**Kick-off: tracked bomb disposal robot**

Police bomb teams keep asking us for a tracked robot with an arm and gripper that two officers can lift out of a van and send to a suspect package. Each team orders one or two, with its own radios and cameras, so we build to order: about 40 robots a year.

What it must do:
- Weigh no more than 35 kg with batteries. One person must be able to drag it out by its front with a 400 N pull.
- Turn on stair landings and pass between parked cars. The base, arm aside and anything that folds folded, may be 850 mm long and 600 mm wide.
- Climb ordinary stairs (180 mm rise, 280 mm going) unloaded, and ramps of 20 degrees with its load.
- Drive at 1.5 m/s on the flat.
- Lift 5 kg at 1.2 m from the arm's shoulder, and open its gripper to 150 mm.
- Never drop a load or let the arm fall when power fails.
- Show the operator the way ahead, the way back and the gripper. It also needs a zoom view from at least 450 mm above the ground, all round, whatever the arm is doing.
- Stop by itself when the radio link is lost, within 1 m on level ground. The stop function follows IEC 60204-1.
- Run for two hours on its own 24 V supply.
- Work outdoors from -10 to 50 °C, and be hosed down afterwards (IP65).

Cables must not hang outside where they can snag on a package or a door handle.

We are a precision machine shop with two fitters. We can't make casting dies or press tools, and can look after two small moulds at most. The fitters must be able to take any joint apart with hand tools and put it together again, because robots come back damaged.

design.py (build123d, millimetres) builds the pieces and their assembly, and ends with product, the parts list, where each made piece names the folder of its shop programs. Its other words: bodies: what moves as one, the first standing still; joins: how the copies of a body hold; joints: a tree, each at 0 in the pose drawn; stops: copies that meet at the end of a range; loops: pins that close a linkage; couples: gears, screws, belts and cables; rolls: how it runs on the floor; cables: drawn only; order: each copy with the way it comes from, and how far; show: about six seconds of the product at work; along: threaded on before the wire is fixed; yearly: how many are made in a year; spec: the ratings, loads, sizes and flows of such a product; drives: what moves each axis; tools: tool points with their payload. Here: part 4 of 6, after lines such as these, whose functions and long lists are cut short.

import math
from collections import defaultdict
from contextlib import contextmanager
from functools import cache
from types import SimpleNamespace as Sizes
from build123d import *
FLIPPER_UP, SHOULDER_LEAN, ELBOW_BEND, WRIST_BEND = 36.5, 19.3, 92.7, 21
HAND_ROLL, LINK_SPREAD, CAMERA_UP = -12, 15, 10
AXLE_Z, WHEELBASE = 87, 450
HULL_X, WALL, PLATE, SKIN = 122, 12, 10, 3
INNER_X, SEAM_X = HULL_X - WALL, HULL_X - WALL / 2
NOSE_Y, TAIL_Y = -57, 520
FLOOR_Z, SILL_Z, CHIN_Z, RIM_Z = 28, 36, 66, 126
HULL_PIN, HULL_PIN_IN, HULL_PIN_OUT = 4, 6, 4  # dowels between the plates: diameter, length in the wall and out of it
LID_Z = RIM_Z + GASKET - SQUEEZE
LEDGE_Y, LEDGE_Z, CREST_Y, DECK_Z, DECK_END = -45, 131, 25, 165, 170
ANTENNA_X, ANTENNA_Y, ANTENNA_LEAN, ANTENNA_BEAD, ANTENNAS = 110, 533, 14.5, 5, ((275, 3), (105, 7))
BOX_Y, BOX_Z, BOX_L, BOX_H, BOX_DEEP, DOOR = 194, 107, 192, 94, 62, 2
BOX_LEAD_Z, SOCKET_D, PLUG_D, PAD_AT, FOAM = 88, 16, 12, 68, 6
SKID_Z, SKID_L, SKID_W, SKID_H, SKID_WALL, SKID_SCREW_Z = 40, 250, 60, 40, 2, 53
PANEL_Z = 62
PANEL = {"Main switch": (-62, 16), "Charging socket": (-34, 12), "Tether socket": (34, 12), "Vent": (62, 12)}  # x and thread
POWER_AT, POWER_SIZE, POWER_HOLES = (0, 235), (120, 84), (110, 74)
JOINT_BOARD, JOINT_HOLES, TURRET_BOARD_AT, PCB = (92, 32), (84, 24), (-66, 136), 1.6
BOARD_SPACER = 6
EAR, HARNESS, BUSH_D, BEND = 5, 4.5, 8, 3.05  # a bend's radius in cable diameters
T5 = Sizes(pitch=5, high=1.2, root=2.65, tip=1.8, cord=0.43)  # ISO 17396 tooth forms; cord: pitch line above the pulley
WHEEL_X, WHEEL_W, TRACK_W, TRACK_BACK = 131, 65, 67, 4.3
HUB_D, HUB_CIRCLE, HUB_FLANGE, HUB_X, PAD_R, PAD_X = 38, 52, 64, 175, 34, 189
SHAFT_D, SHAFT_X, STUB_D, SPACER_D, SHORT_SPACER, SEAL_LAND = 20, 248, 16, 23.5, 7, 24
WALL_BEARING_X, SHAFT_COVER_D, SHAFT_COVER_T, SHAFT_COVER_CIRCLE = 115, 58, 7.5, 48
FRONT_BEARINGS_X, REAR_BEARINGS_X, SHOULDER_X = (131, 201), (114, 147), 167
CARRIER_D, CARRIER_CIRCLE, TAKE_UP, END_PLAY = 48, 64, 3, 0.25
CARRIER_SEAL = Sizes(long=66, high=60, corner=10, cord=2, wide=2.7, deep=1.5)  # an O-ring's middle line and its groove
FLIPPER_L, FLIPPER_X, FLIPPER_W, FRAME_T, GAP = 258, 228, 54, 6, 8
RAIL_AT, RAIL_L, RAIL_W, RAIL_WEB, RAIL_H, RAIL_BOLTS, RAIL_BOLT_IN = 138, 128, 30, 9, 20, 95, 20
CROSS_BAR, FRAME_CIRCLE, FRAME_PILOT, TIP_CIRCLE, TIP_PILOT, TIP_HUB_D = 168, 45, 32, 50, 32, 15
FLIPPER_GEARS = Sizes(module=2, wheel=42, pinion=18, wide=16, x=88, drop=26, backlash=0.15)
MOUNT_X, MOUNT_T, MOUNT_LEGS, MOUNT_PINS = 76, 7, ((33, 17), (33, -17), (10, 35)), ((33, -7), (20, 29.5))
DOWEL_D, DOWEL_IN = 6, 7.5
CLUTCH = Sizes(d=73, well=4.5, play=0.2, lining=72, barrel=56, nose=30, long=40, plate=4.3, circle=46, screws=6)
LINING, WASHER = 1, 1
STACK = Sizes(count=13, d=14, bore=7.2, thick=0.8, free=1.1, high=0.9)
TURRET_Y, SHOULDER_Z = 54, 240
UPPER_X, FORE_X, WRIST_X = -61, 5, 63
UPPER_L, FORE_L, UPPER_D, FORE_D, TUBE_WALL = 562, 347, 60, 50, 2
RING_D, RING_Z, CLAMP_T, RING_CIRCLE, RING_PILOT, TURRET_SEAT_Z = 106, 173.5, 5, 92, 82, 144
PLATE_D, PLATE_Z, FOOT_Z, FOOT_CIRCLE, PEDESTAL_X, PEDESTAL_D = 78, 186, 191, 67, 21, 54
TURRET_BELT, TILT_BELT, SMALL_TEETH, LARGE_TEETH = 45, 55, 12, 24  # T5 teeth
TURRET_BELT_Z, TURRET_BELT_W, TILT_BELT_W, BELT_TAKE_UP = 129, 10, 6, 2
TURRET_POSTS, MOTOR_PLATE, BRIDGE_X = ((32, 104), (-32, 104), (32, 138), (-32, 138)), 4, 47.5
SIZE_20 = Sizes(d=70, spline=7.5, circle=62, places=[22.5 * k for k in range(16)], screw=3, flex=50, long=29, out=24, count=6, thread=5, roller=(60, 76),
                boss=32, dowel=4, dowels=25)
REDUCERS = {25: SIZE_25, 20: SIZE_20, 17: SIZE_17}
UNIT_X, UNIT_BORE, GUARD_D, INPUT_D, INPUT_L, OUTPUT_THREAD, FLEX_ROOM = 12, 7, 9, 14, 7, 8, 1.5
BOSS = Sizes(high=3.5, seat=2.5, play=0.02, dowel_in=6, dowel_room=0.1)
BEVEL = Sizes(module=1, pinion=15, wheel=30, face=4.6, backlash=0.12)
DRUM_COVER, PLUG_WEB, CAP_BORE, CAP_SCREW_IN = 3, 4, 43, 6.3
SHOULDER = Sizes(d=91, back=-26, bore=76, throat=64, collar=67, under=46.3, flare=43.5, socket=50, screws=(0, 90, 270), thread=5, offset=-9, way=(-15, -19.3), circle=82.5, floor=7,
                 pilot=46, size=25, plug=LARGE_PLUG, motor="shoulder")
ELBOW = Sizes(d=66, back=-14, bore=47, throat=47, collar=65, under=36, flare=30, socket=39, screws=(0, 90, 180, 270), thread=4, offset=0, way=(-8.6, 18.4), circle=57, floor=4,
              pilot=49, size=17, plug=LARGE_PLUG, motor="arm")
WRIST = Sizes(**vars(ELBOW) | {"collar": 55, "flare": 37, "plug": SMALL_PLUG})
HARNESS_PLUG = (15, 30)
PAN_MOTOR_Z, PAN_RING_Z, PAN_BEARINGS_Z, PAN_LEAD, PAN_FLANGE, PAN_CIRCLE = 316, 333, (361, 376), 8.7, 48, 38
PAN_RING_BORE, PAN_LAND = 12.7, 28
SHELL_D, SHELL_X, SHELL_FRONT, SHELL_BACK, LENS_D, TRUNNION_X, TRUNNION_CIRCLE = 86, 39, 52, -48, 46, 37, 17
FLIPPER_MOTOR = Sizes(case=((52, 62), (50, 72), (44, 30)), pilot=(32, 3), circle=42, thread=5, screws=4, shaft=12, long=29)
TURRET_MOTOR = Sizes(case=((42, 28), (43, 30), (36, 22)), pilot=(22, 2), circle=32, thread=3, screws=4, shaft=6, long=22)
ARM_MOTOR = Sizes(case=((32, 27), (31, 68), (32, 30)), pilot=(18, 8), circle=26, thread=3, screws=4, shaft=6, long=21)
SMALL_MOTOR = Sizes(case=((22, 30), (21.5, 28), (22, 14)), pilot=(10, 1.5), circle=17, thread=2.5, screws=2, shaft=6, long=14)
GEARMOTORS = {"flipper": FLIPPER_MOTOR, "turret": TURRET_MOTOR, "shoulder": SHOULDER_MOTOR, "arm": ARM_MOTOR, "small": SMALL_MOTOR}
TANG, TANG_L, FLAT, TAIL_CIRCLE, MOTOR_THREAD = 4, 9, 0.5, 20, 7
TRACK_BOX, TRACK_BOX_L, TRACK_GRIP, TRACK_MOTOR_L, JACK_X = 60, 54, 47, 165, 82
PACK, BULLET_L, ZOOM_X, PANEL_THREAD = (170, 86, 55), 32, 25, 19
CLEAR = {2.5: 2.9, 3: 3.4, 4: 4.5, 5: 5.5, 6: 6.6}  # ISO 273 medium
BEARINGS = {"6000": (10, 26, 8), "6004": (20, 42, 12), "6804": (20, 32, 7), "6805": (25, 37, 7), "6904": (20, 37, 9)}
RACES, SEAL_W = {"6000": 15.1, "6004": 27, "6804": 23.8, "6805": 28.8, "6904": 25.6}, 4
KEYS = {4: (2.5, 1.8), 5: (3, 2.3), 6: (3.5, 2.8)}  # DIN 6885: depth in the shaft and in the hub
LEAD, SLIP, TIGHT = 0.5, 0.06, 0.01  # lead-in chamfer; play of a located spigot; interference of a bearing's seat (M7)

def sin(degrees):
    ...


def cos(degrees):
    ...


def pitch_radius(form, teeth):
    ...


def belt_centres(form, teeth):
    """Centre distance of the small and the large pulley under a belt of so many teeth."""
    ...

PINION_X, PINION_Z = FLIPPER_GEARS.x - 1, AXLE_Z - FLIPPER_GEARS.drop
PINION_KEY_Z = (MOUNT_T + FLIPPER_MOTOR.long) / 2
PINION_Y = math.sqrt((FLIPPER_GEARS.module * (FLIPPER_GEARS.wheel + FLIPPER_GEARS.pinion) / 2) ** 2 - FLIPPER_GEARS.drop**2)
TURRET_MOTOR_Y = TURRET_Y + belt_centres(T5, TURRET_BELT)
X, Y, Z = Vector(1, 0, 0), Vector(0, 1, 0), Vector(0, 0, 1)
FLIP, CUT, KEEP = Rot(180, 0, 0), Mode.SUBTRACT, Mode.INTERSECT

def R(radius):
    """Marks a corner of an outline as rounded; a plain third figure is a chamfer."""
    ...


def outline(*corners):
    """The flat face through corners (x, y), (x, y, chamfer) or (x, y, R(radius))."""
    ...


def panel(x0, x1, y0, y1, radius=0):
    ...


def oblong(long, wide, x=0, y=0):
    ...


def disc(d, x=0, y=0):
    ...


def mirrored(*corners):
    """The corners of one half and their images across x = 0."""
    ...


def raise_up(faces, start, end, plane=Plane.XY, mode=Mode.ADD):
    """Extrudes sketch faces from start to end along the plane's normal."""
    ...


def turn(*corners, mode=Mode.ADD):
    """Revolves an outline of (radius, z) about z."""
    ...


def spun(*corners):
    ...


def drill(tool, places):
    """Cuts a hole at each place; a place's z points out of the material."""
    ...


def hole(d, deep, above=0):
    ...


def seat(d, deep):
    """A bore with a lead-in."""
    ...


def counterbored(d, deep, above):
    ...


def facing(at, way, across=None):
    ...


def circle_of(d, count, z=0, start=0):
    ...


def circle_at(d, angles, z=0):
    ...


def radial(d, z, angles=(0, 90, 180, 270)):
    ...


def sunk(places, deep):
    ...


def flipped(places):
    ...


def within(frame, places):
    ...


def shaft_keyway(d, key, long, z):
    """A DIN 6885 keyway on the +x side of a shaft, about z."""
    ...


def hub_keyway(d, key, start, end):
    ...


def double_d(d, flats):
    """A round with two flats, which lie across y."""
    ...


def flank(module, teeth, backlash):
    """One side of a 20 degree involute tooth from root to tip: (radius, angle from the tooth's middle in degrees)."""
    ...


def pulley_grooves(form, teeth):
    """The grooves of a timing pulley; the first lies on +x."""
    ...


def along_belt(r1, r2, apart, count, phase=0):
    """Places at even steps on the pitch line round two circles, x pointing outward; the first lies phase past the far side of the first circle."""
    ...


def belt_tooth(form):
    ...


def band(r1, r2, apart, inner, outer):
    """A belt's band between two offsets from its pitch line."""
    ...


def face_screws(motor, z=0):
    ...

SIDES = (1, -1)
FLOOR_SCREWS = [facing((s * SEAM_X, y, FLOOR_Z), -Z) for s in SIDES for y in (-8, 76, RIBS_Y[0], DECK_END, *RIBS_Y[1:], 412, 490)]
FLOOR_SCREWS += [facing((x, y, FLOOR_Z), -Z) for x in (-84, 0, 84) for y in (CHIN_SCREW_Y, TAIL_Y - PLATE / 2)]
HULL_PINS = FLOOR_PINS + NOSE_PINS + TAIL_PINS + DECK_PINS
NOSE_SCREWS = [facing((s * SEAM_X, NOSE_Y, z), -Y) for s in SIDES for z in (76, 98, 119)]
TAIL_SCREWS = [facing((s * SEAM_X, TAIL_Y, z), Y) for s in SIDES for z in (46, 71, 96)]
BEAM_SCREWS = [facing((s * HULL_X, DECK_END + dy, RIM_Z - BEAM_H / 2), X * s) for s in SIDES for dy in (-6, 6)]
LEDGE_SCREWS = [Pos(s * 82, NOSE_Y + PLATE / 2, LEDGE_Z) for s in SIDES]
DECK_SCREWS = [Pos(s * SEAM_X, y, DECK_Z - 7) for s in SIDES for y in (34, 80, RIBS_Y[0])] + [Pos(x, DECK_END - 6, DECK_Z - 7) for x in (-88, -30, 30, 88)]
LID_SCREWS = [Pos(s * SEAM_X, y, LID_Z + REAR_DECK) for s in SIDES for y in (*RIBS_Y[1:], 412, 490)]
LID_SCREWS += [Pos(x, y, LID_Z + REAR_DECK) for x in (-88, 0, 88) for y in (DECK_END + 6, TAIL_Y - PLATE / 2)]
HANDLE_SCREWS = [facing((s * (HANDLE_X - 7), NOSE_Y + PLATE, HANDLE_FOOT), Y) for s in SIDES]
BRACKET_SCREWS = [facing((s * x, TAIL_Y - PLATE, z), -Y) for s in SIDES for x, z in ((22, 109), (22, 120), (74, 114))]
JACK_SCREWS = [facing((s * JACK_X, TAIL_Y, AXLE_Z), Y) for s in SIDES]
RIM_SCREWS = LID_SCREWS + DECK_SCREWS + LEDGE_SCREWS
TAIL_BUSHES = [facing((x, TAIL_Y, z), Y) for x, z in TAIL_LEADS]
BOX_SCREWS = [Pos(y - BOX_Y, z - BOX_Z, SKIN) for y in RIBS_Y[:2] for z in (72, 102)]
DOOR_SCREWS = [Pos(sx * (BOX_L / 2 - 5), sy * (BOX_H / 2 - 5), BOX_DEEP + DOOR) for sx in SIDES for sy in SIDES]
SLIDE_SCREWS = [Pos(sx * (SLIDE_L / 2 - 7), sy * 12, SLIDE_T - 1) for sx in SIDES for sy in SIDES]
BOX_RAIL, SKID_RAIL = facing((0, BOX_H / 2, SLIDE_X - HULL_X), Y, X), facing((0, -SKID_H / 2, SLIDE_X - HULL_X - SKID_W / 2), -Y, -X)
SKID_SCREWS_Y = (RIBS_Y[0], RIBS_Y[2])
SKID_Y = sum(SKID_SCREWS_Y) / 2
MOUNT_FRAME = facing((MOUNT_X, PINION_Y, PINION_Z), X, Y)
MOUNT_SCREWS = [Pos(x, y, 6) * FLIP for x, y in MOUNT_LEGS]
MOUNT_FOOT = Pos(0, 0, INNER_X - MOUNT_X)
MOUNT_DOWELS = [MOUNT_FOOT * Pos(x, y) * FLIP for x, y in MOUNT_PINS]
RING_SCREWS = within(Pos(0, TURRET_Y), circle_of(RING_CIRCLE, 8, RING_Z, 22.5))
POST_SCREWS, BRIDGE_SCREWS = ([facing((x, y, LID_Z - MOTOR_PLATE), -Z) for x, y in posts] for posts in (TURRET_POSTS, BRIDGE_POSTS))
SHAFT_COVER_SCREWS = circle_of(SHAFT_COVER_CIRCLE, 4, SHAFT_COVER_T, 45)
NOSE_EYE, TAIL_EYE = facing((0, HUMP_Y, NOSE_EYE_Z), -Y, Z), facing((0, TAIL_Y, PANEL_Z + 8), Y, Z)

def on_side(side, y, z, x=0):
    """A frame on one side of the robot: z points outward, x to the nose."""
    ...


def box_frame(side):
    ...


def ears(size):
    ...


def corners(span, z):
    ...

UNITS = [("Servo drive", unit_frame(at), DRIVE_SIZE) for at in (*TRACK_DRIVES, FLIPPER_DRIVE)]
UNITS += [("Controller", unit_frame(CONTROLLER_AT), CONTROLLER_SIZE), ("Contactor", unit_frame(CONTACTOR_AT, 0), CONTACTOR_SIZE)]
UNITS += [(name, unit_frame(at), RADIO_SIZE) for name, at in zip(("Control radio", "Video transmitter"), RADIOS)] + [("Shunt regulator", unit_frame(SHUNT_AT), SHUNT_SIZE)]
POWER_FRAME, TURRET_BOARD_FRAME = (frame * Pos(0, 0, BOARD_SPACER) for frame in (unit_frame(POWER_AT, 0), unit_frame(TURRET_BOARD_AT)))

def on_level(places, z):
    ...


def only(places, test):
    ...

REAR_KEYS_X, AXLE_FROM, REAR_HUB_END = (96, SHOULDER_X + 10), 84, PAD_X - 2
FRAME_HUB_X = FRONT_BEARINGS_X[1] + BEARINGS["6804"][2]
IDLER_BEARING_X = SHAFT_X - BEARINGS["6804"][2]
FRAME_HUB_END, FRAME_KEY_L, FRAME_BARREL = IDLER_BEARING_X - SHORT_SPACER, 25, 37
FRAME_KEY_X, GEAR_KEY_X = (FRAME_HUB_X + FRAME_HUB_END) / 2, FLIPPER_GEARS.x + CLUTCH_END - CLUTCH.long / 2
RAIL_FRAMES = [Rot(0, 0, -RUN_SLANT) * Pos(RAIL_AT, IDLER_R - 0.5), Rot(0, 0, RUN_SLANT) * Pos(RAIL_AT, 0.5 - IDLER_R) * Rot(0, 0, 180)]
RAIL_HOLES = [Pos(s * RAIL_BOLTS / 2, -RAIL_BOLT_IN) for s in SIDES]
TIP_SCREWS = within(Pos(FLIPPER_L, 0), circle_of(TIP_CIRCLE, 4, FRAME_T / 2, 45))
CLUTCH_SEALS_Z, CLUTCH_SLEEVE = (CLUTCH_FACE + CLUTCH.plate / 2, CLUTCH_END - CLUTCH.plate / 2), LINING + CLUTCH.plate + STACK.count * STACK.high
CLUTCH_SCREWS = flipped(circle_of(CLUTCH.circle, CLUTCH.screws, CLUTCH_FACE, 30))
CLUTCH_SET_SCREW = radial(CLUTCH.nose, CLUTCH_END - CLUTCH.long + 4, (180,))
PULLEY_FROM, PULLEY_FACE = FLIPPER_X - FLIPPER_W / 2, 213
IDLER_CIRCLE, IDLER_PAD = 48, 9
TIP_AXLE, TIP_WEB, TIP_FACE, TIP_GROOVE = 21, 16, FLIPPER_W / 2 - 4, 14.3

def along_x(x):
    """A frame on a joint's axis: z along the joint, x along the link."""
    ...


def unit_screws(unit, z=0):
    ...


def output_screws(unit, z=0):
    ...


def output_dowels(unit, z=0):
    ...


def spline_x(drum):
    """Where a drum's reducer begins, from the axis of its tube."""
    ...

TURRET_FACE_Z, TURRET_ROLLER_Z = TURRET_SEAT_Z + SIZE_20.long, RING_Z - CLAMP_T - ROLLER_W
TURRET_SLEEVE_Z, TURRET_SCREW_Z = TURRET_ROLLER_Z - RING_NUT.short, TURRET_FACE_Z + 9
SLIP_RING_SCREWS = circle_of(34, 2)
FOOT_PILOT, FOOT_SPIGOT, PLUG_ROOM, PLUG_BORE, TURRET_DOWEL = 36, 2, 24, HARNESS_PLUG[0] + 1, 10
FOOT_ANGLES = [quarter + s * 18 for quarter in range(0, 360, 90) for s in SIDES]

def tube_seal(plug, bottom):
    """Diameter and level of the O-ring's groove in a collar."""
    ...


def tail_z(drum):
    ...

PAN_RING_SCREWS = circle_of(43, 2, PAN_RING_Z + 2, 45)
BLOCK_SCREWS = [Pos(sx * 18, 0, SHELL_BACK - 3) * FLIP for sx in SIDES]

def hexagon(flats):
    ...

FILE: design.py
@cache
def make_gearmotor_shaft(motor_name):
    """The large one has a shoulder and a keyway, the small one two flats, the others one."""
    motor = GEARMOTORS[motor_name]
    r = motor.shaft / 2
    with BuildPart() as shaft:
        turn((0, -7.95), (r, -7.95), (r, motor.long - 0.2, 0.3), (0, motor.long - 0.2))
        if motor is FLIPPER_MOTOR:
            turn((0, motor.pilot[1] + 1), (7.5, motor.pilot[1] + 1), (7.5, MOUNT_T), (0, MOUNT_T))
            shaft_keyway(motor.shaft, 4, 20, PINION_KEY_Z)
        elif motor is SMALL_MOTOR:
            flat = ((r, motor.long - TANG_L), (TANG / 2, motor.long - TANG_L), (TANG / 2, motor.long - 1), (TANG / 2 - 0.6, motor.long), (r, motor.long))
            raise_up([outline(*((s * y, z) for y, z in flat)) for s in SIDES], -r, r, Plane.YZ, CUT)
        else:
            raise_up(panel(r - FLAT, r, -r, r), motor.pilot[1] + 1, motor.long, mode=CUT)
    return shaft.part


TRACK_BOX_SCREWS = flipped(circle_of(CARRIER_CIRCLE, 4, -TRACK_GRIP, 45))
TRACK_JACK = facing((-TRACK_BOX / 2, 0, JACK_X - INNER_X), -X)


@cache
def make_track_gearmotor():
    """A bevel-planetary box with a hollow output; z = 0 lies on the wall, and the motor points along +x."""
    half = TRACK_BOX / 2
    with BuildPart() as case:
        raise_up(panel(-half, half, -half, half, 4), -TRACK_BOX_L, 0)
        turn((12.55, 0), (BEARINGS["6004"][1] / 2 - 0.03, 0), (BEARINGS["6004"][1] / 2 - 0.03, 3.8, LEAD), (14.5, 3.8), (14.5, 1), (12.55, 1))
        add(facing((half, 0, -TRACK_BOX_L / 2), X) * spun((0, 0), (26, 0), (26, 45), (25, 45), (25, 130), (22, 130), (22, TRACK_MOTOR_L, 2), (0, TRACK_MOTOR_L)))
        drill(hole(25.1, 36.05), [Pos()])
        drill(counterbored(5, TRACK_GRIP, TRACK_BOX_L - TRACK_GRIP), TRACK_BOX_SCREWS)
        drill(hole(5, 14), [TRACK_JACK])
    return case.part


@cache
def make_track_quill():
    with BuildPart() as quill:
        turn((STUB_D / 2, -36), (12.5, -36), (12.5, 0.5), (STUB_D / 2, 0.5, LEAD))
        hub_keyway(STUB_D, 5, -36, 0.5)
    return quill.part

@cache
def make_reducer_housing(size):
    """A strain wave set's circular spline, with the plate that carries its input shaft's bearing."""
    unit = REDUCERS[size]
    teeth, bore = unit.flex / 2 + 0.05, INPUT_D / 2 + 0.05
    with BuildPart() as housing:
        turn((bore, 0), (unit.d / 2, 0, 0.3), (unit.d / 2, unit.spline, 0.3), (teeth, unit.spline), (teeth, 1.5), (bore, 1.5))
        drill(hole(CLEAR[unit.screw], unit.spline), unit_screws(unit, unit.spline))
    return housing.part


@cache
def make_reducer_output(size):
    """The flexspline's cup with its boss, and the tube that guards the harness."""
    unit = REDUCERS[size]
    r, floor, back = unit.flex / 2, unit.long - OUTPUT_THREAD, unit.long - BOSS.high
    with BuildPart() as output:
        turn((UNIT_BORE / 2, -INPUT_L), (GUARD_D / 2, -INPUT_L), (GUARD_D / 2, floor), (r - 1, floor), (r - 1, 1.55), (r, 1.55), (r, back, 1), (unit.boss / 2, back),
             (unit.boss / 2, unit.long, 0.3), (UNIT_BORE / 2, unit.long, LEAD))
        drill(hole(unit.thread, OUTPUT_THREAD), output_screws(unit, unit.long))
        drill(hole(unit.dowel - TIGHT, BOSS.dowel_in), output_dowels(unit, unit.long))
    return output.part


@cache
def make_wave_generator(size):
    unit, bore = REDUCERS[size], GUARD_D / 2 + 0.05
    r = unit.flex / 2 - 1.05
    with BuildPart() as generator:
        turn((bore, -INPUT_L), (INPUT_D / 2, -INPUT_L, 0.3), (INPUT_D / 2, 1.55), (r, 1.55), (r, unit.spline + 1.5), (bore, unit.spline + 1.5))
        raise_up(panel(INPUT_D / 2 - FLAT, INPUT_D, -INPUT_D, INPUT_D), -INPUT_L, -0.5, mode=CUT)
    return generator.part


def input_bore(start, end):
    """Pressed on a wave generator's shaft, with its flat."""
    r, flat = INPUT_D / 2 - 0.01, INPUT_D / 2 - FLAT
    half = math.sqrt(r**2 - flat**2)
    raise_up(Face(Wire([Edge.make_line((flat, -half), (flat, half)), Edge.make_three_point_arc((flat, half), (-r, 0), (flat, -half))])), start, end, mode=CUT)


def bevel_gear(teeth, mate, *hub):
    """Straight teeth that run to the origin; the first gap lies on +x."""
    m, cone, far = BEVEL.module, math.degrees(math.atan2(teeth, mate)), BEVEL.module * math.hypot(teeth, mate) / 2
    virtual, near = teeth / cos(cone), 1 - BEVEL.face / far
    point = lambda scale, out, across=0: Vector(far * sin(cone) + out * cos(cone), across, far * cos(cone) - out * sin(cone)) * scale
    side = [(r * cos(180 / virtual - a) - m * virtual / 2, r * sin(180 / virtual - a)) for r, a in flank(m, virtual, BEVEL.backlash)]
    gap = mirrored(*((across, out) for out, across in side + [(side[-1][0] + m / 2, side[-1][1] + 0.1)]))
    cutter = Solid.make_loft([Wire.make_polygon([point(scale, out, across) for across, out in gap]) for scale in (near - 0.1, 1.1)], True)
    turn(*((p.X, p.Z) for p in (point(near, -1.6 * m), point(near, m), point(1, m), point(1, -1.6 * m))), *hub, (0, hub[-1][1]), (0, point(near, -1.6 * m).Z))
    drill(cutter, circle_of(0, teeth))


BEVEL_HUB_Z, BEVEL_SCREW = 33, facing((6.5, 0, 28), X)


@cache
def make_bevel_pinion():
    with BuildPart() as pinion:
        bevel_gear(BEVEL.pinion, BEVEL.wheel, (6, 17.5), (6.5, 17.5), (6.5, BEVEL_HUB_Z))
        drill(seat(ARM_MOTOR.shaft + 0.02, 12), [Pos(0, 0, BEVEL_HUB_Z)])
        drill(hole(3, 5), [BEVEL_SCREW])
    return pinion.part


@cache
def make_bevel_wheel():
    with BuildPart() as wheel:
        bevel_gear(BEVEL.wheel, BEVEL.pinion, (11, 9), (11, UNIT_X - 0.5))
        input_bore(0, UNIT_X)
    return wheel.part


def timing_pulley(teeth, belt, lower, upper):
    """T5, with or without a flange on each side; z = 0 is the belt's edge."""
    r = pitch_radius(T5, teeth) - T5.cord
    raise_up(disc(2 * r), -0.2, belt + 0.2)
    raise_up(pulley_grooves(T5, teeth), -0.2, belt + 0.2, mode=CUT)
    for start in [-0.8] * lower + [belt + 0.2] * upper:
        raise_up(disc(2 * r + 4), start, start + 0.6)


TURRET_PULLEY_SCREW = facing((6.5, 0, TURRET_BELT_W + 3), X)


@cache
def make_turret_pulley():
    """Flanged above only, and its mate below only, so that the belt goes on from below and is guided both ways."""
    with BuildPart() as pulley:
        timing_pulley(LARGE_TEETH, TURRET_BELT_W, False, True)
        raise_up(disc(24), TURRET_BELT_W, TURRET_SEAT_Z - 0.5 - TURRET_BELT_Z)
        input_bore(-1, TURRET_SEAT_Z - TURRET_BELT_Z)
    return pulley.part


@cache
def make_turret_motor_pulley():
    with BuildPart() as pulley:
        timing_pulley(SMALL_TEETH, TURRET_BELT_W, True, False)
        raise_up(disc(13), TURRET_BELT_W, TURRET_BELT_W + 6)
        raise_up(disc(TURRET_MOTOR.shaft + 0.02), -1, TURRET_BELT_W + 6, mode=CUT)
        drill(hole(3, 5), [TURRET_PULLEY_SCREW])
    return pulley.part


@cache
def make_tilt_pulley():
    """Its faces are the slip clutch's plates."""
    with BuildPart() as pulley:
        timing_pulley(LARGE_TEETH, TILT_BELT_W, False, False)
        raise_up(disc(9), -1, TILT_BELT_W + 1, mode=CUT)
    return pulley.part


@cache
def make_tilt_motor_pulley():
    with BuildPart() as pulley:
        timing_pulley(SMALL_TEETH, TILT_BELT_W, True, True)
        raise_up(double_d(SMALL_MOTOR.shaft - 0.02, TANG), -1, TILT_BELT_W + 1, mode=CUT)
    return pulley.part


@cache
def make_timing_belt(teeth, wide):
    """The large pulley is at the origin, the small one on +x."""
    loop = pitch_radius(T5, LARGE_TEETH), pitch_radius(T5, SMALL_TEETH), belt_centres(T5, teeth)
    with BuildPart() as belt:
        raise_up(band(*loop, -T5.cord, 1 - T5.cord), 0, wide)
        raise_up([at * belt_tooth(T5) for at in along_belt(*loop, teeth)], 0, wide)
    return belt.part


# ================================================================ bought electrics
TURRET_PLATE_Z = LID_Z - MOTOR_PLATE
STEM_L = TURRET_SEAT_Z - 3 - TURRET_PLATE_Z


@cache
def make_turret_slip_ring():
    """z = 0 is its flange's face."""
    with BuildPart() as stator:
        turn((0, -33), (11, -33, LEAD), (11, MOTOR_PLATE, LEAD), (4.05, MOTOR_PLATE), (4.05, -12.05), (0, -12.05))
        raise_up(Face(oblong(42, 26).outer_wire(), [disc(20).outer_wire()]), -2, 0)
        drill(hole(CLEAR[3], 2), SLIP_RING_SCREWS)
    return stator.part


@cache
def make_turret_slip_rotor():
    """Its stem is pushed into the reducer's tube, and pulls out with the bridge."""
    with BuildPart() as rotor:
        turn((0, -12), (4, -12), (4, MOTOR_PLATE + 2), (UNIT_BORE / 2 + 0.025, MOTOR_PLATE + 2), (UNIT_BORE / 2 + 0.025, STEM_L, 0.3), (0, STEM_L))
    return rotor.part


@cache
def make_pan_slip_ring():
    with BuildPart() as stator:
        turn((11.05, PAN_RING_Z), (25, PAN_RING_Z), (25, PAN_RING_Z + 2), (16.5, PAN_RING_Z + 2), (16.5, PAN_RING_Z + 22, LEAD), (11.05, PAN_RING_Z + 22))
        drill(hole(CLEAR[3], 2), PAN_RING_SCREWS)
    return stator.part


@cache
def make_pan_slip_rotor():
    """The spindle turns it by the nipple through which its leads leave."""
    top = PAN_BEARINGS_Z[0] - 3.5
    with BuildPart() as rotor:
        turn((PAN_RING_BORE / 2, PAN_RING_Z + 0.5), (11, PAN_RING_Z + 0.5), (11, PAN_RING_Z + 22.05), (12, PAN_RING_Z + 22.05), (12, top), (PAN_RING_BORE / 2, top))
        add(Pos(-PAN_LEAD, 0, top) * spun((0, 0), (2.1, 0), (2.1, 3, 0.8), (0, 3)))
    return rotor.part


@cache
def make_harness_plug():
    """A keyed plug and its socket in line, mated."""
    d, long = HARNESS_PLUG
    with BuildPart() as plug:
        turn((0, 0), (d / 2, 0, 1), (d / 2, long, 1), (0, long))
    return plug.part


def sockets(size):
    return [Pos(k * (size[0] / 2 - 7), 0, size[2] + 4) for k in (-1, 0, 1)]


@cache
def make_cased_unit(size):
    """A drive, radio, contactor or computer in its case, with two ears and three keyed sockets."""
    long, wide, high = size
    with BuildPart() as case:
        raise_up(panel(-long / 2, long / 2, -wide / 2, wide / 2, 2), 0, high)
        raise_up(oblong(long + 4 * EAR, 2 * EAR), 0, 2)
        raise_up([Pos(at.position.X, 0) * outline((-3.5, -12), (3.5, -12), (3.5, 12, 2), (-3.5, 12)) for at in sockets(size)], high, high + 4)
        drill(hole(CLEAR[3], 2), ears(size))
    return case.part


@cache
def make_battery_pack():
    """Its plug lies off the middle, so it goes in one way only; z = 0 is the hull's outside."""
    long, high, deep = PACK
    with BuildPart() as pack:
        raise_up(panel(-long / 2, long / 2, -high / 2, high / 2, 10), SKIN, SKIN + deep)
        raise_up([panel(*sorted((s * 58, s * long)), -high, high) for s in SIDES], SKIN, SKIN + 4, mode=CUT)
        add(Pos(0, BOX_LEAD_Z - BOX_Z) * spun((0, -6), (PLUG_D / 2, -6, 1), (PLUG_D / 2, SKIN), (0, SKIN)))
    return pack.part


@cache
def make_battery_socket():
    """Bonded into the wall, with its flange outside; z = 0 is the hull's outside."""
    r, bore, face = SOCKET_D / 2 - SLIP / 2, PLUG_D / 2 + 0.1, SKIN - 0.3
    with BuildPart() as socket:
        turn((0, -WALL), (r, -WALL, LEAD), (r, 0), (r + 2, 0), (r + 2, face), (bore, face, 1), (bore, -7), (0, -7))
    return socket.part


@cache
def make_bullet_camera():
    with BuildPart() as camera:
        turn((0, -BULLET_L), (9.5, -BULLET_L, 1), (9.5, 0, LEAD), (6, 0), (4, -1.5), (0, -1))
    return camera.part


@cache
def make_zoom_camera():
    with BuildPart() as camera:
        raise_up(panel(-ZOOM_X, ZOOM_X, -27, 27, 4), SHELL_BACK, 30)
        turn((0, 30), (18, 30), (18, SHELL_FRONT - 9, 1), (14, SHELL_FRONT - 9), (11, SHELL_FRONT - 12), (0, SHELL_FRONT - 10))
        drill(hole(3, 7), sunk(BLOCK_SCREWS, 3))
    return camera.part


@cache
def make_panel_part(d, behind):
    """A switch, capped socket or vent with a fine thread; z = 0 lies on the panel."""
    with BuildPart() as part:
        turn((0, -behind), (d / 2 - 1, -behind), (d / 2 - 1, -PANEL_THREAD), (d / 2, -PANEL_THREAD), (d / 2, 0), (d / 2 + 2.5, 0), (d / 2 + 2.5, 2, LEAD), (d / 2, 2), (d / 2, 6, 1), (0, 6))
    return part.part


@cache
def make_antenna(long, d):
    """A whip on a ball-jointed stud base; a thin one ends in a bead."""
    lean = Pos(0, 0, 10) * Rot(-ANTENNA_LEAN, 0, 0)
    with BuildPart() as antenna:
        turn((0, -8), (6, -8, LEAD), (6, 0), (6.5, 0), (6.5, 12, 1), (0, 12))
        raise_up(hexagon(15), 0, 4)
        add(lean * spun((0, 0), (4.5, 0), (4.5, 16), (d / 2, 32), (0.4 * d, long - 10, R(0.3 * d)), (0, long - 10)))
        if d < ANTENNA_BEAD:
            add(lean * spun((0, long - 17), (ANTENNA_BEAD / 2, long - 17, R(1)), (ANTENNA_BEAD / 2, long - 9, R(2)), (0, long - 9)))
    return antenna.part


# ================================================================ where each copy goes, in the order of assembly
AT, BODIES, JOINS, ORDER, BENCH = defaultdict(list), defaultdict(list), [], [], [[]]
SCREW_KINDS = {"Cap": "ISO4762", "Countersunk": "ISO10642", "Button": "ISO7380", "Hex": "ISO4017", "Set": "ISO4026", "Tapping": "TAPPING"}
JOINTS, COUPLES, LOOPS, STOPS, DRIVES, CABLES, SCREWS = [], [], [], [], [], [], {}


def spot(frame, x=0, y=0, z=0):
    return [round(v, 4) for v in (frame * Pos(x, y, z)).position]


def heading(frame, way=Z):
    return [round(v, 6) + 0.0 for v in (frame * Pos(way)).position - frame.position]


def copy(piece, body, at):
    AT[piece].append(at)
    BODIES[body].append(name := f"{piece}-{len(AT[piece])}")
    return name


def put(piece, body, at, way=Z, travel=40, **joined):
    """Fits one copy, which comes from way in its own frame."""
    name = copy(piece, body, at)
    BENCH[-1].append({"put": [name], "from": heading(at, way), "travel": travel})
    JOINS.extend([name, other, how] for how, other in joined.items())
    return name


def put_unit(*parts, way=Z, travel=40):
    """Fits the parts (piece, body, place) of one bought unit together."""
    names = [copy(*part) for part in parts]
    BENCH[-1].append({"put": names, "from": heading(parts[0][2], way), "travel": travel})
    return names


@contextmanager
def built_aside(name, frame, way, travel):
    """What is put within is built on the bench, and then fitted as one."""
    BENCH.append([])
    yield
    ORDER.append({"group": name, "steps": BENCH.pop()})
    BENCH[-1].append({"put": ["@" + name], "from": heading(frame, way), "travel": travel})


def screw(kind, d, long, body, places, lock="thread lock"):
    """Metric screws are set with thread lock, which seals them too; those that are undone in use have a locking patch, and those in lock nuts neither."""
    size, ways = f"{'M' * (kind != 'Tapping')}{d}x{long}", defaultdict(list)
    piece = f"{kind} screw {size}" + (f", {lock}" if lock and kind != "Tapping" else "")
    SCREWS[piece] = f"{SCREW_KINDS[kind]} {size}"
    for at in places:
        ways[tuple(round(v, 4) for v in heading(at))].append(copy(piece, body, at))
    BENCH[-1].extend({"put": names, "from": list(way), "travel": long + 2} for way, names in ways.items())
    return [name for names in ways.values() for name in names]


def bearing(size, at, housing, outer_body, inner_body, way=Z, travel=30):
    """Presses a ball bearing into its housing, and gives its inner ring."""
    outer, inner = put_unit((f"Bearing {size} outer ring", outer_body, at), (f"Bearing {size} inner ring", inner_body, at), way=way, travel=travel)
    JOINS.append([outer, housing, "press"])
    return inner


def roller_bearing(size, at, housing, shaft, outer_body, inner_body, way):
    """Presses a crossed-roller bearing on its shaft; the housing, warmed, takes both later."""
    outer, inner = put_unit((f"Roller bearing {size} outer ring", outer_body, at), (f"Roller bearing {size} inner ring", inner_body, at), way=way, travel=40)
    JOINS.extend([[outer, housing, "press"], [inner, shaft, "press"]])


def key(size, long, body, shaft, d, z, way=X):
    return put(f"Key {size}x{size}x{long}", body, shaft * Pos(d / 2 - KEYS[size][0], 0, z), way, 12)


def bush(body, mouth, wall, long=7):
    """Lines a cable's hole from its mouth inward."""
    put(f"Cable sleeve {long}", body, mouth * Pos(0, 0, -long), Z, 30 + long, glue=wall)


def gearmotor(name, body, shaft_body, at, turned=0, travel=40):
    return put_unit((f"{name} gearmotor", body, at), (f"{name} gearmotor shaft", shaft_body, at * Rot(0, 0, turned)), way=-Z, travel=travel)


def hinge(name, on, frame, moves=None, way=Z, **more):
    JOINTS.append({"name": name, "type": "hinge", "on": on, "moves": moves or name, "at": spot(frame), "axis": heading(frame, way), **more})


def couple(follows, drive, between, **more):
    COUPLES.append({"follows": follows, "drive": drive, "between": between, **more})


def drive(joint, by, rated, peak, speed, **more):
    DRIVES.append({"joint": joint, "by": by, "rated": rated, "peak": peak, "speed": speed, **more})


def mesh_turn(teeth, turned, pinion, toward):
    """The turn of a pinion that meshes with a wheel so turned, when it lies in the direction toward."""
    return toward + 180 + (toward - turned) * teeth / pinion + 180 / pinion


HERE, HULL = Pos(), "hull"
SIDE_NAMES = {1: "left", -1: "right"}


def flipper_frame(side, x):
    """x along the flipper, z outward."""
    return on_side(side, 0, AXLE_Z, x) * Rot(0, 0, -side * FLIPPER_UP)


def fit_joint_board(body, frame, *screws):
    put("Joint board", body, frame, travel=20)
    screw(*screws, body, within(frame, corners(JOINT_HOLES, PCB)))


def fit_camera(frame, wall):
    with built_aside(f"camera {len(AT['Camera bezel']) + 1}", frame, Z, 45):
        bezel = put("Camera bezel", HULL, frame, glue=wall)
        put("Bezel window", HULL, frame * Pos(0, 0, -1.5), travel=10, glue=bezel)
        put("Bullet camera", HULL, frame * Pos(0, 0, -1.7), -Z)
        screw("Set", 3, 3, HULL, within(frame, radial(25, -19, (0,))))


def fit_wall(side):
    """A side wall with its dowels, the flipper shaft's bearing between two seals, and the rear axle with its gearmotor."""
    name, wheel = SIDE_NAMES[side], f"{SIDE_NAMES[side]} rear wheel"
    front, rear = on_side(side, 0, AXLE_Z), on_side(side, WHEELBASE, AXLE_Z)
    axle_frame, box_face, cover_frame = rear * Rot(0, 0, 180), Pos(0, 0, INNER_X), front * Pos(0, 0, HULL_X)
    wall = put(f"{name.title()} wall", HULL, HERE)
    for at in sunk(only(HULL_PINS, lambda p: p.X * side > 0), HULL_PIN_IN):
        put("Hull dowel", HULL, at, travel=15, press=wall)
    bearing("6904", front * Pos(0, 0, WALL_BEARING_X), wall, HULL, "flippers")
    put("Lip seal 20", HULL, front * Pos(0, 0, INNER_X + SEAL_W) * FLIP, press=wall)
    cover = put("Shaft cover", HULL, cover_frame)
    screw("Countersunk", 3, 12, HULL, within(cover_frame, SHAFT_COVER_SCREWS))
    put("Lip seal 24", HULL, cover_frame * Pos(0, 0, SHAFT_COVER_T - SEAL_W), press=cover)
    put("Battery socket", HULL, on_side(side, BOX_Y, BOX_LEAD_Z, HULL_X), glue=wall)
    put("Carrier O-ring", HULL, rear * Pos(0, 0, HULL_X - CARRIER_SEAL.deep / 2), travel=10)
    with built_aside(f"{name} rear axle", rear, Z, 60):
        carrier = put("Axle carrier", HULL, rear * Pos(0, 0, HULL_X))
        with built_aside(f"{name} axle with bearings", rear, -Z, 90):
            axle = put("Rear axle", wheel, axle_frame)
            for x, way in zip(REAR_BEARINGS_X, (-Z, Z)):
                JOINS.append([bearing("6004", rear * Pos(0, 0, x), carrier, HULL, wheel, way, 50), axle, "press"])
        put("Lip seal 20", HULL, rear * Pos(0, 0, SHOULDER_X - 2 - SEAL_W), press=carrier)
        for z in REAR_KEYS_X:
            key(5, 16, wheel, axle_frame, STUB_D, z)
    motor = put_unit(("Track gearmotor", HULL, rear * box_face), ("Track gearmotor quill", wheel, axle_frame * box_face), way=-Z)
    screw("Cap", 5, 65, HULL, within(rear * box_face, TRACK_BOX_SCREWS))
    hinge(wheel, HULL, Pos(side * REAR_BEARINGS_X[1], WHEELBASE, AXLE_Z), way=X)
    drive(wheel, motor, 9, 24, 1300, brake=True)
    return wall


def fit_clutch(frame):
    """The flipper's gear between its linings, on the hub."""
    with built_aside("flipper clutch", frame, Z, 200):
        put("Clutch hub", "flippers", frame)
        put("O-ring 70", "flippers", frame * Pos(0, 0, CLUTCH_SEALS_Z[1]), travel=10)
        with built_aside("lined gear", frame, -Z, 50):
            gear = put("Flipper gear", "flippers", frame)
            put("Flipper lining", "flippers", frame * Pos(0, 0, FLIPPER_GEARS.wide - CLUTCH.well), travel=10, glue=gear)
            put("Flipper lining", "flippers", frame * Pos(0, 0, CLUTCH.well) * FLIP, travel=10, glue=gear)
        with built_aside("clutch plate", frame, -Z, 40):
            put("Clutch plate", "flippers", frame)
            put("O-ring 70", "flippers", frame * Pos(0, 0, CLUTCH_SEALS_Z[0]), -Z, 10)
        tops = sunk(within(frame, CLUTCH_SCREWS), -STACK.count * STACK.high)
        for at, top in zip(within(frame, CLUTCH_SCREWS), tops):
            put("Clutch sleeve", "flippers", top * Pos(0, 0, -CLUTCH_SLEEVE), travel=30)
            put("Flipper clutch spring", "flippers", at, travel=30)
            put("Washer M5", "flippers", top, travel=20)
        screw("Cap", 5, 30, "flippers", sunk(tops, -WASHER))
    screw("Set", 5, 5, "flippers", within(frame, CLUTCH_SET_SCREW))
    return gear


def fit_floor():
    """The floor with the electrics on it."""
    put("Floor", HULL, HERE)
    for name, frame, size in UNITS:
        put(name, HULL, frame)
        screw("Cap", 3, 6, HULL, within(frame, ears(size)))
    for at in within(POWER_FRAME, corners(POWER_HOLES, -BOARD_SPACER)) + within(TURRET_BOARD_FRAME, corners(JOINT_HOLES, -BOARD_SPACER)):
        put("Board spacer", HULL, at, travel=10)
    put("Power board", HULL, POWER_FRAME)
    screw("Cap", 3, 12, HULL, within(POWER_FRAME, corners(POWER_HOLES, PCB)))
    fit_joint_board(HULL, TURRET_BOARD_FRAME, "Cap", 2.5, 12)


def fit_hull():
    g, shaft_frame = FLIPPER_GEARS, flipper_frame(1, 0)
    wall = fit_wall(1)
    bearing("6804", MOUNT_FRAME * MOUNT_FOOT, wall, HULL, "flipper pinion", -Z)
    for at in sunk(within(MOUNT_FRAME, MOUNT_DOWELS), DOWEL_IN):
        put("Mount dowel", HULL, at, travel=20, press=wall)
    with built_aside("flipper shaft", HERE, -X, 160):
        put("Flipper shaft", "flippers", shaft_frame)
        key(6, CLUTCH.long, "flippers", shaft_frame, SHAFT_D, GEAR_KEY_X)
        gear = fit_clutch(shaft_frame * Pos(0, 0, g.x))
    with built_aside("flipper drive", HERE, -X, 60):
        put("Flipper motor mount", HULL, MOUNT_FRAME)
        turned = mesh_turn(g.wheel, 180 - FLIPPER_UP, g.pinion, -math.degrees(math.atan2(g.drop, PINION_Y)))
        motor, pinion_frame = gearmotor("Flipper", HULL, "flipper pinion", MOUNT_FRAME, turned), MOUNT_FRAME * Rot(0, 0, turned)
        screw("Countersunk", 5, 12, HULL, within(MOUNT_FRAME, face_screws(FLIPPER_MOTOR, MOUNT_T)))
        key(4, 20, "flipper pinion", pinion_frame, FLIPPER_MOTOR.shaft, PINION_KEY_Z)
        pinion = put("Flipper pinion", "flipper pinion", pinion_frame * Pos(0, 0, PINION_X - MOUNT_X))
    screw("Cap", 4, 35, HULL, within(MOUNT_FRAME, MOUNT_SCREWS))
    with built_aside("right side", HERE, -X, 220):
        fit_wall(-1)
    put("Cross beam", HULL, HERE)
    screw("Countersunk", 4, 20, HULL, BEAM_SCREWS)
    with built_aside("floor", HERE, -Z, 60):
        fit_floor()
    screw("Countersunk", 4, 16, HULL, only(FLOOR_SCREWS, lambda p: abs(p.X) > INNER_X))
    hinge("flippers", HULL, Pos(HULL_X, 0, AXLE_Z), way=X)
    hinge("flipper pinion", HULL, MOUNT_FRAME)
    couple("flipper pinion", "flippers", [pinion, gear], ratio=-g.wheel / g.pinion)
    drive("flippers", motor, 65, 100, 40, brake=True)

    with built_aside("nose", HERE, -Y, 40):
        put("Nose", HULL, HERE)
        put("Handle", HULL, HERE, -Y)
        screw("Cap", 5, 20, HULL, HANDLE_SCREWS)
    screw("Countersunk", 4, 20, HULL, NOSE_SCREWS)
    with built_aside("tail", HERE, Y, 60):
        tail = put("Tail plate", HULL, HERE)
        for at in TAIL_BUSHES:
            bush(HULL, at, tail, PLATE)
        put("Tail bracket", HULL, HERE, Y)
        screw("Cap", 4, 16, HULL, BRACKET_SCREWS)
        fit_camera(TAIL_EYE, tail)
        for name, (x, d) in PANEL.items():
            put(name, HULL, facing((x, TAIL_Y, PANEL_Z), Y))
            put(f"Panel nut M{d}", HULL, facing((x, TAIL_Y - PLATE, PANEL_Z), -Y, Z), travel=25)
    screw("Countersunk", 4, 20, HULL, TAIL_SCREWS)
    screw("Countersunk", 4, 16, HULL, only(FLOOR_SCREWS, lambda p: abs(p.X) < INNER_X))
    for at in JACK_SCREWS:
        put("Sealing washer", HULL, at, travel=10)
        put("Lock nut M5", HULL, at * Pos(0, 0, -PLATE) * FLIP, travel=10)  # locks the jack screw, and keeps its head pressed on the washer
    screw("Hex", 5, 50, HULL, sunk(JACK_SCREWS, -1), lock=None)


def fit_track(side):
    """The battery box and the slide rails, then the main track, and last both wheels, which slide into its teeth from outside."""
    name, box = SIDE_NAMES[side], box_frame(side)
    skid = facing((side * (HULL_X + SKID_W / 2), SKID_Y, SKID_Z), X * side, Y * side)
    with built_aside(f"{name} battery box", box, Z, 40):
        put("Battery box", HULL, box)
        put("Slide rail", HULL, box * BOX_RAIL)
        screw("Countersunk", 3, 10, HULL, within(box * BOX_RAIL, SLIDE_SCREWS))
    with built_aside(f"{name} skid beam", skid, Z, 40):
        put("Skid beam", HULL, skid)
        put("Skid rail", HULL, rail := skid * SKID_RAIL)
        screw("Countersunk", 3, 12, HULL, within(rail, SLIDE_SCREWS), lock=None)
        for at in on_level(SLIDE_SCREWS, -SKID_WALL):
            put("Lock nut M3", HULL, rail * at * FLIP)
            BENCH[-1][-1].update(path=[heading(rail, Z * -14), heading(rail, X * math.copysign(80, at.position.X))])
    screw("Countersunk", 4, 10, HULL, within(box, BOX_SCREWS))
    screw("Cap", 4, 12, HULL, [on_side(side, y, SKID_SCREW_Z, HULL_X + SKID_WALL) for y in SKID_SCREWS_Y])
    put("Battery pack", HULL, box, travel=80)
    with built_aside(f"{name} battery door", box, Z, 20):
        door = put("Battery door", HULL, box * Pos(0, 0, BOX_DEEP))
        for end in SIDES:
            put("Battery pad", HULL, box * Pos(end * PAD_AT, 0, BOX_DEEP - FOAM), -Z, glue=door)
    screw("Button", 3, 8, HULL, within(box, DOOR_SCREWS), "locking patch")

    rear, front = on_side(side, WHEELBASE, AXLE_Z) * Rot(0, 0, 180), on_side(side, 0, AXLE_Z)
    driven, free = f"{name} rear wheel", f"{name} front wheel"
    put("Rear hub", driven, rear * Pos(0, 0, SHOULDER_X))
    put("End cap", driven, rear * Pos(0, 0, REAR_HUB_END))
    screw("Countersunk", 6, 16, driven, [rear * Pos(0, 0, REAR_HUB_END + 6)])
    track = put("Main track", HULL, on_side(side, WHEELBASE, AXLE_Z, WHEEL_X - (TRACK_W - WHEEL_W) / 2), Z, 130)
    wheels = [put("Main wheel", driven, rear * Pos(0, 0, WHEEL_X), travel=80)]
    for at in within(rear, circle_of(HUB_CIRCLE, 6, HUB_X)):
        put("Rear wheel sleeve", driven, at, travel=30)
    screw("Cap", 5, 16, driven, within(rear, circle_of(HUB_CIRCLE, 6, PAD_X - 5)))
    put("Short spacer", "flippers", front * Pos(0, 0, FRONT_BEARINGS_X[0] - SHORT_SPACER), travel=135)
    with built_aside(f"{name} front wheel", front, Z, 135):
        hub = put("Front hub", free, front * Pos(0, 0, FRONT_BEARINGS_X[0]))
        bearing("6804", front * Pos(0, 0, FRONT_BEARINGS_X[0]), hub, free, "flippers", -Z)
        put("Long spacer", "flippers", front * Pos(0, 0, FRONT_BEARINGS_X[0] + BEARINGS["6804"][2]), travel=80)
        bearing("6804", front * Pos(0, 0, FRONT_BEARINGS_X[1]), hub, free, "flippers")
        wheels.append(put("Main wheel", free, front * Pos(0, 0, WHEEL_X), travel=90))
        pulley = put("Flipper pulley", free, front * Pos(0, 0, PAD_X))
        for at in within(front, circle_of(HUB_CIRCLE, 6, HUB_X)):
            put("Front wheel sleeve", free, at, travel=50)
        screw("Cap", 5, 45, free, within(front, circle_of(HUB_CIRCLE, 6, PULLEY_FACE)))
    hinge(free, "flippers", Pos(side * HUB_X, 0, AXLE_Z), way=X)
    couple(free, driven, wheels[::-1], belt=track)
    return pulley


def fit_tip_wheel(body, end, housing):
    """One half of a tip wheel, with its bearing."""
    bearing("6000", end * Pos(0, 0, FRAME_T / 2), housing, "flippers", body)
    with built_aside(f"tip wheel {len(AT['Tip wheel']) + 1}", end, Z, 40):
        wheel = put("Tip wheel", body, end)
        put("Tip hub", body, end, press=wheel)
        put("Circlip 15", body, end * Pos(0, 0, TIP_WEB - 1), -Z, 15)
    screw("Button", 5, 12, body, [end * Pos(0, 0, TIP_FACE + 2)])
    return wheel


def fit_flipper(side, pulley):
    """The belt goes on between the inner and the outer halves of rails and wheels, which then shut its guide rib in."""
    name, shaft, mid = SIDE_NAMES[side], flipper_frame(side, 0), flipper_frame(side, FLIPPER_X)
    tip, tip_body, idler_body = mid * Pos(FLIPPER_L, 0), f"{name} tip wheel", f"{name} idler"
    key(6, FRAME_KEY_L, "flippers", shaft, SHAFT_D, FRAME_KEY_X, X)
    BENCH[-1][-1].update(path=[heading(shaft, X * 4.5), heading(shaft, Z * 50)])
    with built_aside(f"{name} flipper", shaft, Z, 70):
        put("Flipper frame", "flippers", mid)
        put("Frame hub", "flippers", shaft * Pos(0, 0, FRAME_HUB_X), -Z)
        screw("Countersunk", 5, 12, "flippers", within(mid, circle_of(FRAME_CIRCLE, 6, FRAME_T / 2, 30)))
        housing = put("Tip housing", "flippers", tip, -Z)
        screw("Cap", 4, 12, "flippers", within(mid, TIP_SCREWS))
        put("Tip axle", tip_body, tip)
        fit_tip_wheel(tip_body, tip * FLIP, housing)
        for rail in within(mid, RAIL_FRAMES):
            put("Flipper rail", "flippers", rail * Rot(0, 180, 0) * Pos(0, 0, FRAME_T / 2))
        belt = put("Flipper belt", "flippers", flipper_frame(1, side * FLIPPER_X), Z * side, 70)
        for rail in within(mid, RAIL_FRAMES):
            put("Flipper rail", "flippers", rail * Pos(0, 0, FRAME_T / 2))
            screw("Button", 5, 35, "flippers", within(rail * Pos(0, 0, FRAME_T / 2 + RAIL_WEB), RAIL_HOLES), lock=None)
            for at in within(rail * Pos(0, 0, -FRAME_T / 2 - RAIL_WEB), RAIL_HOLES):
                put("Lock nut M5", "flippers", at * FLIP, travel=20)
        wheel = fit_tip_wheel(tip_body, tip, housing)
    put("Short spacer", "flippers", shaft * Pos(0, 0, FRAME_HUB_END))
    with built_aside(f"{name} idler", shaft, Z, 40):
        hub = put("Idler hub", idler_body, shaft * Pos(0, 0, IDLER_BEARING_X))
        bearing("6804", shaft * Pos(0, 0, IDLER_BEARING_X), hub, idler_body, "flippers")
        idler = put("Flipper idler", idler_body, mid * Pos(0, 0, GAP / 2))
        screw("Cap", 3, 12, idler_body, within(mid, circle_of(IDLER_CIRCLE, 4, GAP / 2 + IDLER_PAD + 6)))
    put("End cap", "flippers", shaft * Pos(0, 0, SHAFT_X + END_PLAY))
    screw("Countersunk", 6, 16, "flippers", [shaft * Pos(0, 0, SHAFT_X + END_PLAY + 6)])
    hinge(tip_body, "flippers", Pos(tip.position), way=X)
    hinge(idler_body, "flippers", Pos(side * IDLER_BEARING_X, 0, AXLE_Z), way=X)
    couple(tip_body, f"{name} front wheel", [wheel, pulley], belt=belt)
    couple(idler_body, tip_body, [idler, wheel], belt=belt)

def reducer(joint, size, housing, output, generator, wheel):
    """A component set comes as three loose parts, each given as (body, place), and gets an input wheel (piece, place). All is pressed before the flexspline goes on:
    the wheel with the wave generator on the press's table, and the dowels with an anvil in the empty cup."""
    unit, (body, frame) = REDUCERS[size], output
    wave_generator = put(f"Reducer {size} wave generator", *generator)
    put(f"Reducer {size} housing", *housing, -Z)
    input_wheel = put(wheel[0], generator[0], wheel[1], -Z, press=wave_generator)
    with built_aside(f"{joint} flexspline", frame, Z, 40):
        flexspline = put(f"Reducer {size} output", *output)
        for at in within(frame, output_dowels(unit, unit.long - BOSS.dowel_in)):
            put(f"Output dowel {size}", body, at, travel=20, press=flexspline)
    return flexspline, wave_generator, input_wheel


TURRET_AXIS, TURRET_MOTOR_FRAME = Pos(0, TURRET_Y), Pos(0, TURRET_MOTOR_Y, TURRET_PLATE_Z)
SHOULDER_AT, HARNESS_PLUG_Z = Pos(0, TURRET_Y, SHOULDER_Z), PLATE_Z + FOOT_SPIGOT


def plate_under(p):
    """Which of the hull's plates lies under a point of the rim."""
    wall = "Cross beam" if abs(p.X) < INNER_X else "Left wall" if p.X > 0 else "Right wall"
    return ("Nose" if p.Y < NOSE_Y + PLATE else "Tail plate" if p.Y > TAIL_Y - PLATE else wall) + "-1"


def fit_decks():
    """The nose deck with the turret's drive, and the lid behind it."""
    unit, belt_frame = TURRET_AXIS * Pos(0, 0, TURRET_SEAT_Z), TURRET_AXIS * Pos(0, 0, TURRET_BELT_Z) * Rot(0, 0, 90)
    plate_frame, small_frame = TURRET_AXIS * Pos(0, 0, TURRET_PLATE_Z), Pos(0, TURRET_MOTOR_Y, TURRET_BELT_Z) * Rot(0, 0, 90 + 180 / SMALL_TEETH)
    for at in on_level(RIM_SCREWS, RIM_Z):
        put("Stop washer", HULL, at, travel=10, glue=plate_under(at.position))
    put("Deck gasket", HULL, HERE)
    with built_aside("nose deck", HERE, Z, 130):
        deck = put("Nose deck", HULL, HERE)
        fit_camera(NOSE_EYE, deck)
        with built_aside("turret", HERE, Z, 60):
            output, generator, pulley = reducer("turret", 20, (HULL, unit), ("turret", unit), ("turret input", unit * Rot(0, 0, 90)), ("Turret pulley", belt_frame))
            base = put("Turret ring", HULL, TURRET_AXIS * Pos(0, 0, DECK_Z))
            screw("Cap", 3, 12, HULL, flipped(within(unit, unit_screws(SIZE_20))))
            with built_aside("turret plate", HERE, Z, 40):
                plate = put("Turret plate", "turret", TURRET_AXIS * Pos(0, 0, TURRET_FACE_Z))
                with built_aside("turret clamp", HERE, -Z, 40):
                    clamp = put("Turret clamp", HULL, TURRET_AXIS * Pos(0, 0, RING_Z - CLAMP_T))
                    put("Lip seal 65", HULL, TURRET_AXIS * Pos(0, 0, RING_Z) * FLIP, -Z, press=clamp)  # its back lies flush, so no water stands on it
                roller_bearing(20, TURRET_AXIS * Pos(0, 0, TURRET_ROLLER_Z), base, plate, HULL, "turret", -Z)
                put("Turret nut", "turret", TURRET_AXIS * Pos(0, 0, TURRET_ROLLER_Z) * FLIP, travel=20)
            screw("Cap", 5, 16, "turret", within(TURRET_AXIS, output_screws(SIZE_20, TURRET_SCREW_Z)))
        screw("Countersunk", 5, 20, HULL, RING_SCREWS)
        belt = put("Turret belt", HULL, belt_frame, -Z)
        with built_aside("turret drive", HERE, -Z, 60):
            put("Turret motor plate", HULL, plate_frame)
            motor = gearmotor("Turret", HULL, "turret pinion", TURRET_MOTOR_FRAME, 90 + 180 / SMALL_TEETH)
            screw("Countersunk", 3, 10, HULL, within(TURRET_MOTOR_FRAME, face_screws(TURRET_MOTOR, MOTOR_PLATE)))
            small = put("Turret motor pulley", "turret pinion", small_frame)
            screw("Set", 3, 4, "turret pinion", [small_frame * TURRET_PULLEY_SCREW])
        screw("Cap", 4, 12, HULL, POST_SCREWS)
        with built_aside("slip ring", HERE, -Z, 40):
            put("Slip ring bridge", HULL, plate_frame)
            _, rotor = put_unit(("Turret slip ring", HULL, plate_frame), ("Turret slip ring rotor", "turret", plate_frame), way=-Z)
            screw("Cap", 3, 6, HULL, flipped(within(plate_frame * Pos(0, 0, -2), SLIP_RING_SCREWS)))
            JOINS.append([rotor, output, "press"])
        screw("Cap", 4, 12, HULL, BRIDGE_SCREWS)
    screw("Cap", 4, 40, HULL, DECK_SCREWS)
    screw("Button", 4, 12, HULL, LEDGE_SCREWS)
    put("Rear deck", HULL, HERE)
    screw("Button", 4, 10, HULL, LID_SCREWS)
    put("Harness plug", "turret", TURRET_AXIS * Pos(0, 0, HARNESS_PLUG_Z))
    put("Pedestal", "turret", SHOULDER_AT, travel=50)
    screw("Button", 4, 12, "turret", within(TURRET_AXIS, circle_at(FOOT_CIRCLE, FOOT_ANGLES, FOOT_Z)))
    hinge("turret", HULL, TURRET_AXIS * Pos(0, 0, DECK_Z), range=[-180, 180])
    hinge("turret input", HULL, unit)
    hinge("turret pinion", HULL, TURRET_MOTOR_FRAME)
    couple("turret input", "turret", [generator, output], ratio=-160, unit=True)
    couple("turret pinion", "turret input", [small, pulley], belt=belt)
    drive("turret", motor, 40, 90, 25, brake=True)


UPPER = SHOULDER_AT * Pos(UPPER_X, 0, 0) * Rot(SHOULDER_LEAN, 0, 0)
FORE = UPPER * Pos(FORE_X - UPPER_X, 0, UPPER_L) * Rot(ELBOW_BEND, 0, 0)
WRIST_AT = FORE * Pos(WRIST_X - FORE_X, 0, FORE_L) * Rot(WRIST_BEND, 0, 0)
HAND = WRIST_AT * Rot(0, 0, HAND_ROLL)
DRUMS = {"shoulder": UPPER, "elbow": UPPER * Pos(0, 0, UPPER_L) * FLIP, "wrist": FORE * Pos(0, 0, FORE_L) * FLIP}
DRUM_SIZES = {"shoulder": SHOULDER, "elbow": ELBOW, "wrist": WRIST}
OUTPUTS = {"shoulder": SHOULDER_AT * along_x(UPPER_X + spline_x(SHOULDER)), "elbow": FORE * along_x(UPPER_X + spline_x(ELBOW) - FORE_X),
           "wrist": WRIST_AT * along_x(FORE_X + spline_x(WRIST) - WRIST_X)}
CARRIERS = {joint: Pos(drum.offset, 0, tail_z(drum)) * Rot(0, 0, 180 * (drum is SHOULDER)) for joint, drum in DRUM_SIZES.items()}


def motor_face(joint):
    drum = DRUM_SIZES[joint]
    return DRUMS[joint] * Pos(drum.offset, 0, drum.socket + PLUG_WEB) * FLIP


def fit_plug(joint, body, plug):
    """The plug goes over the pinion onto the gearmotor's face."""
    put(plug, body, DRUMS[joint] * Pos(0, 0, DRUM_SIZES[joint].socket), -Z, 70)
    screw("Countersunk", 3, 10, body, within(motor_face(joint), face_screws(ARM_MOTOR, PLUG_WEB)))


def fit_tube_seal(body, frame, plug, bottom):
    put(f"O-ring {plug.tube - 1}", body, frame * Pos(0, 0, tube_seal(plug, bottom)[1]), travel=10)
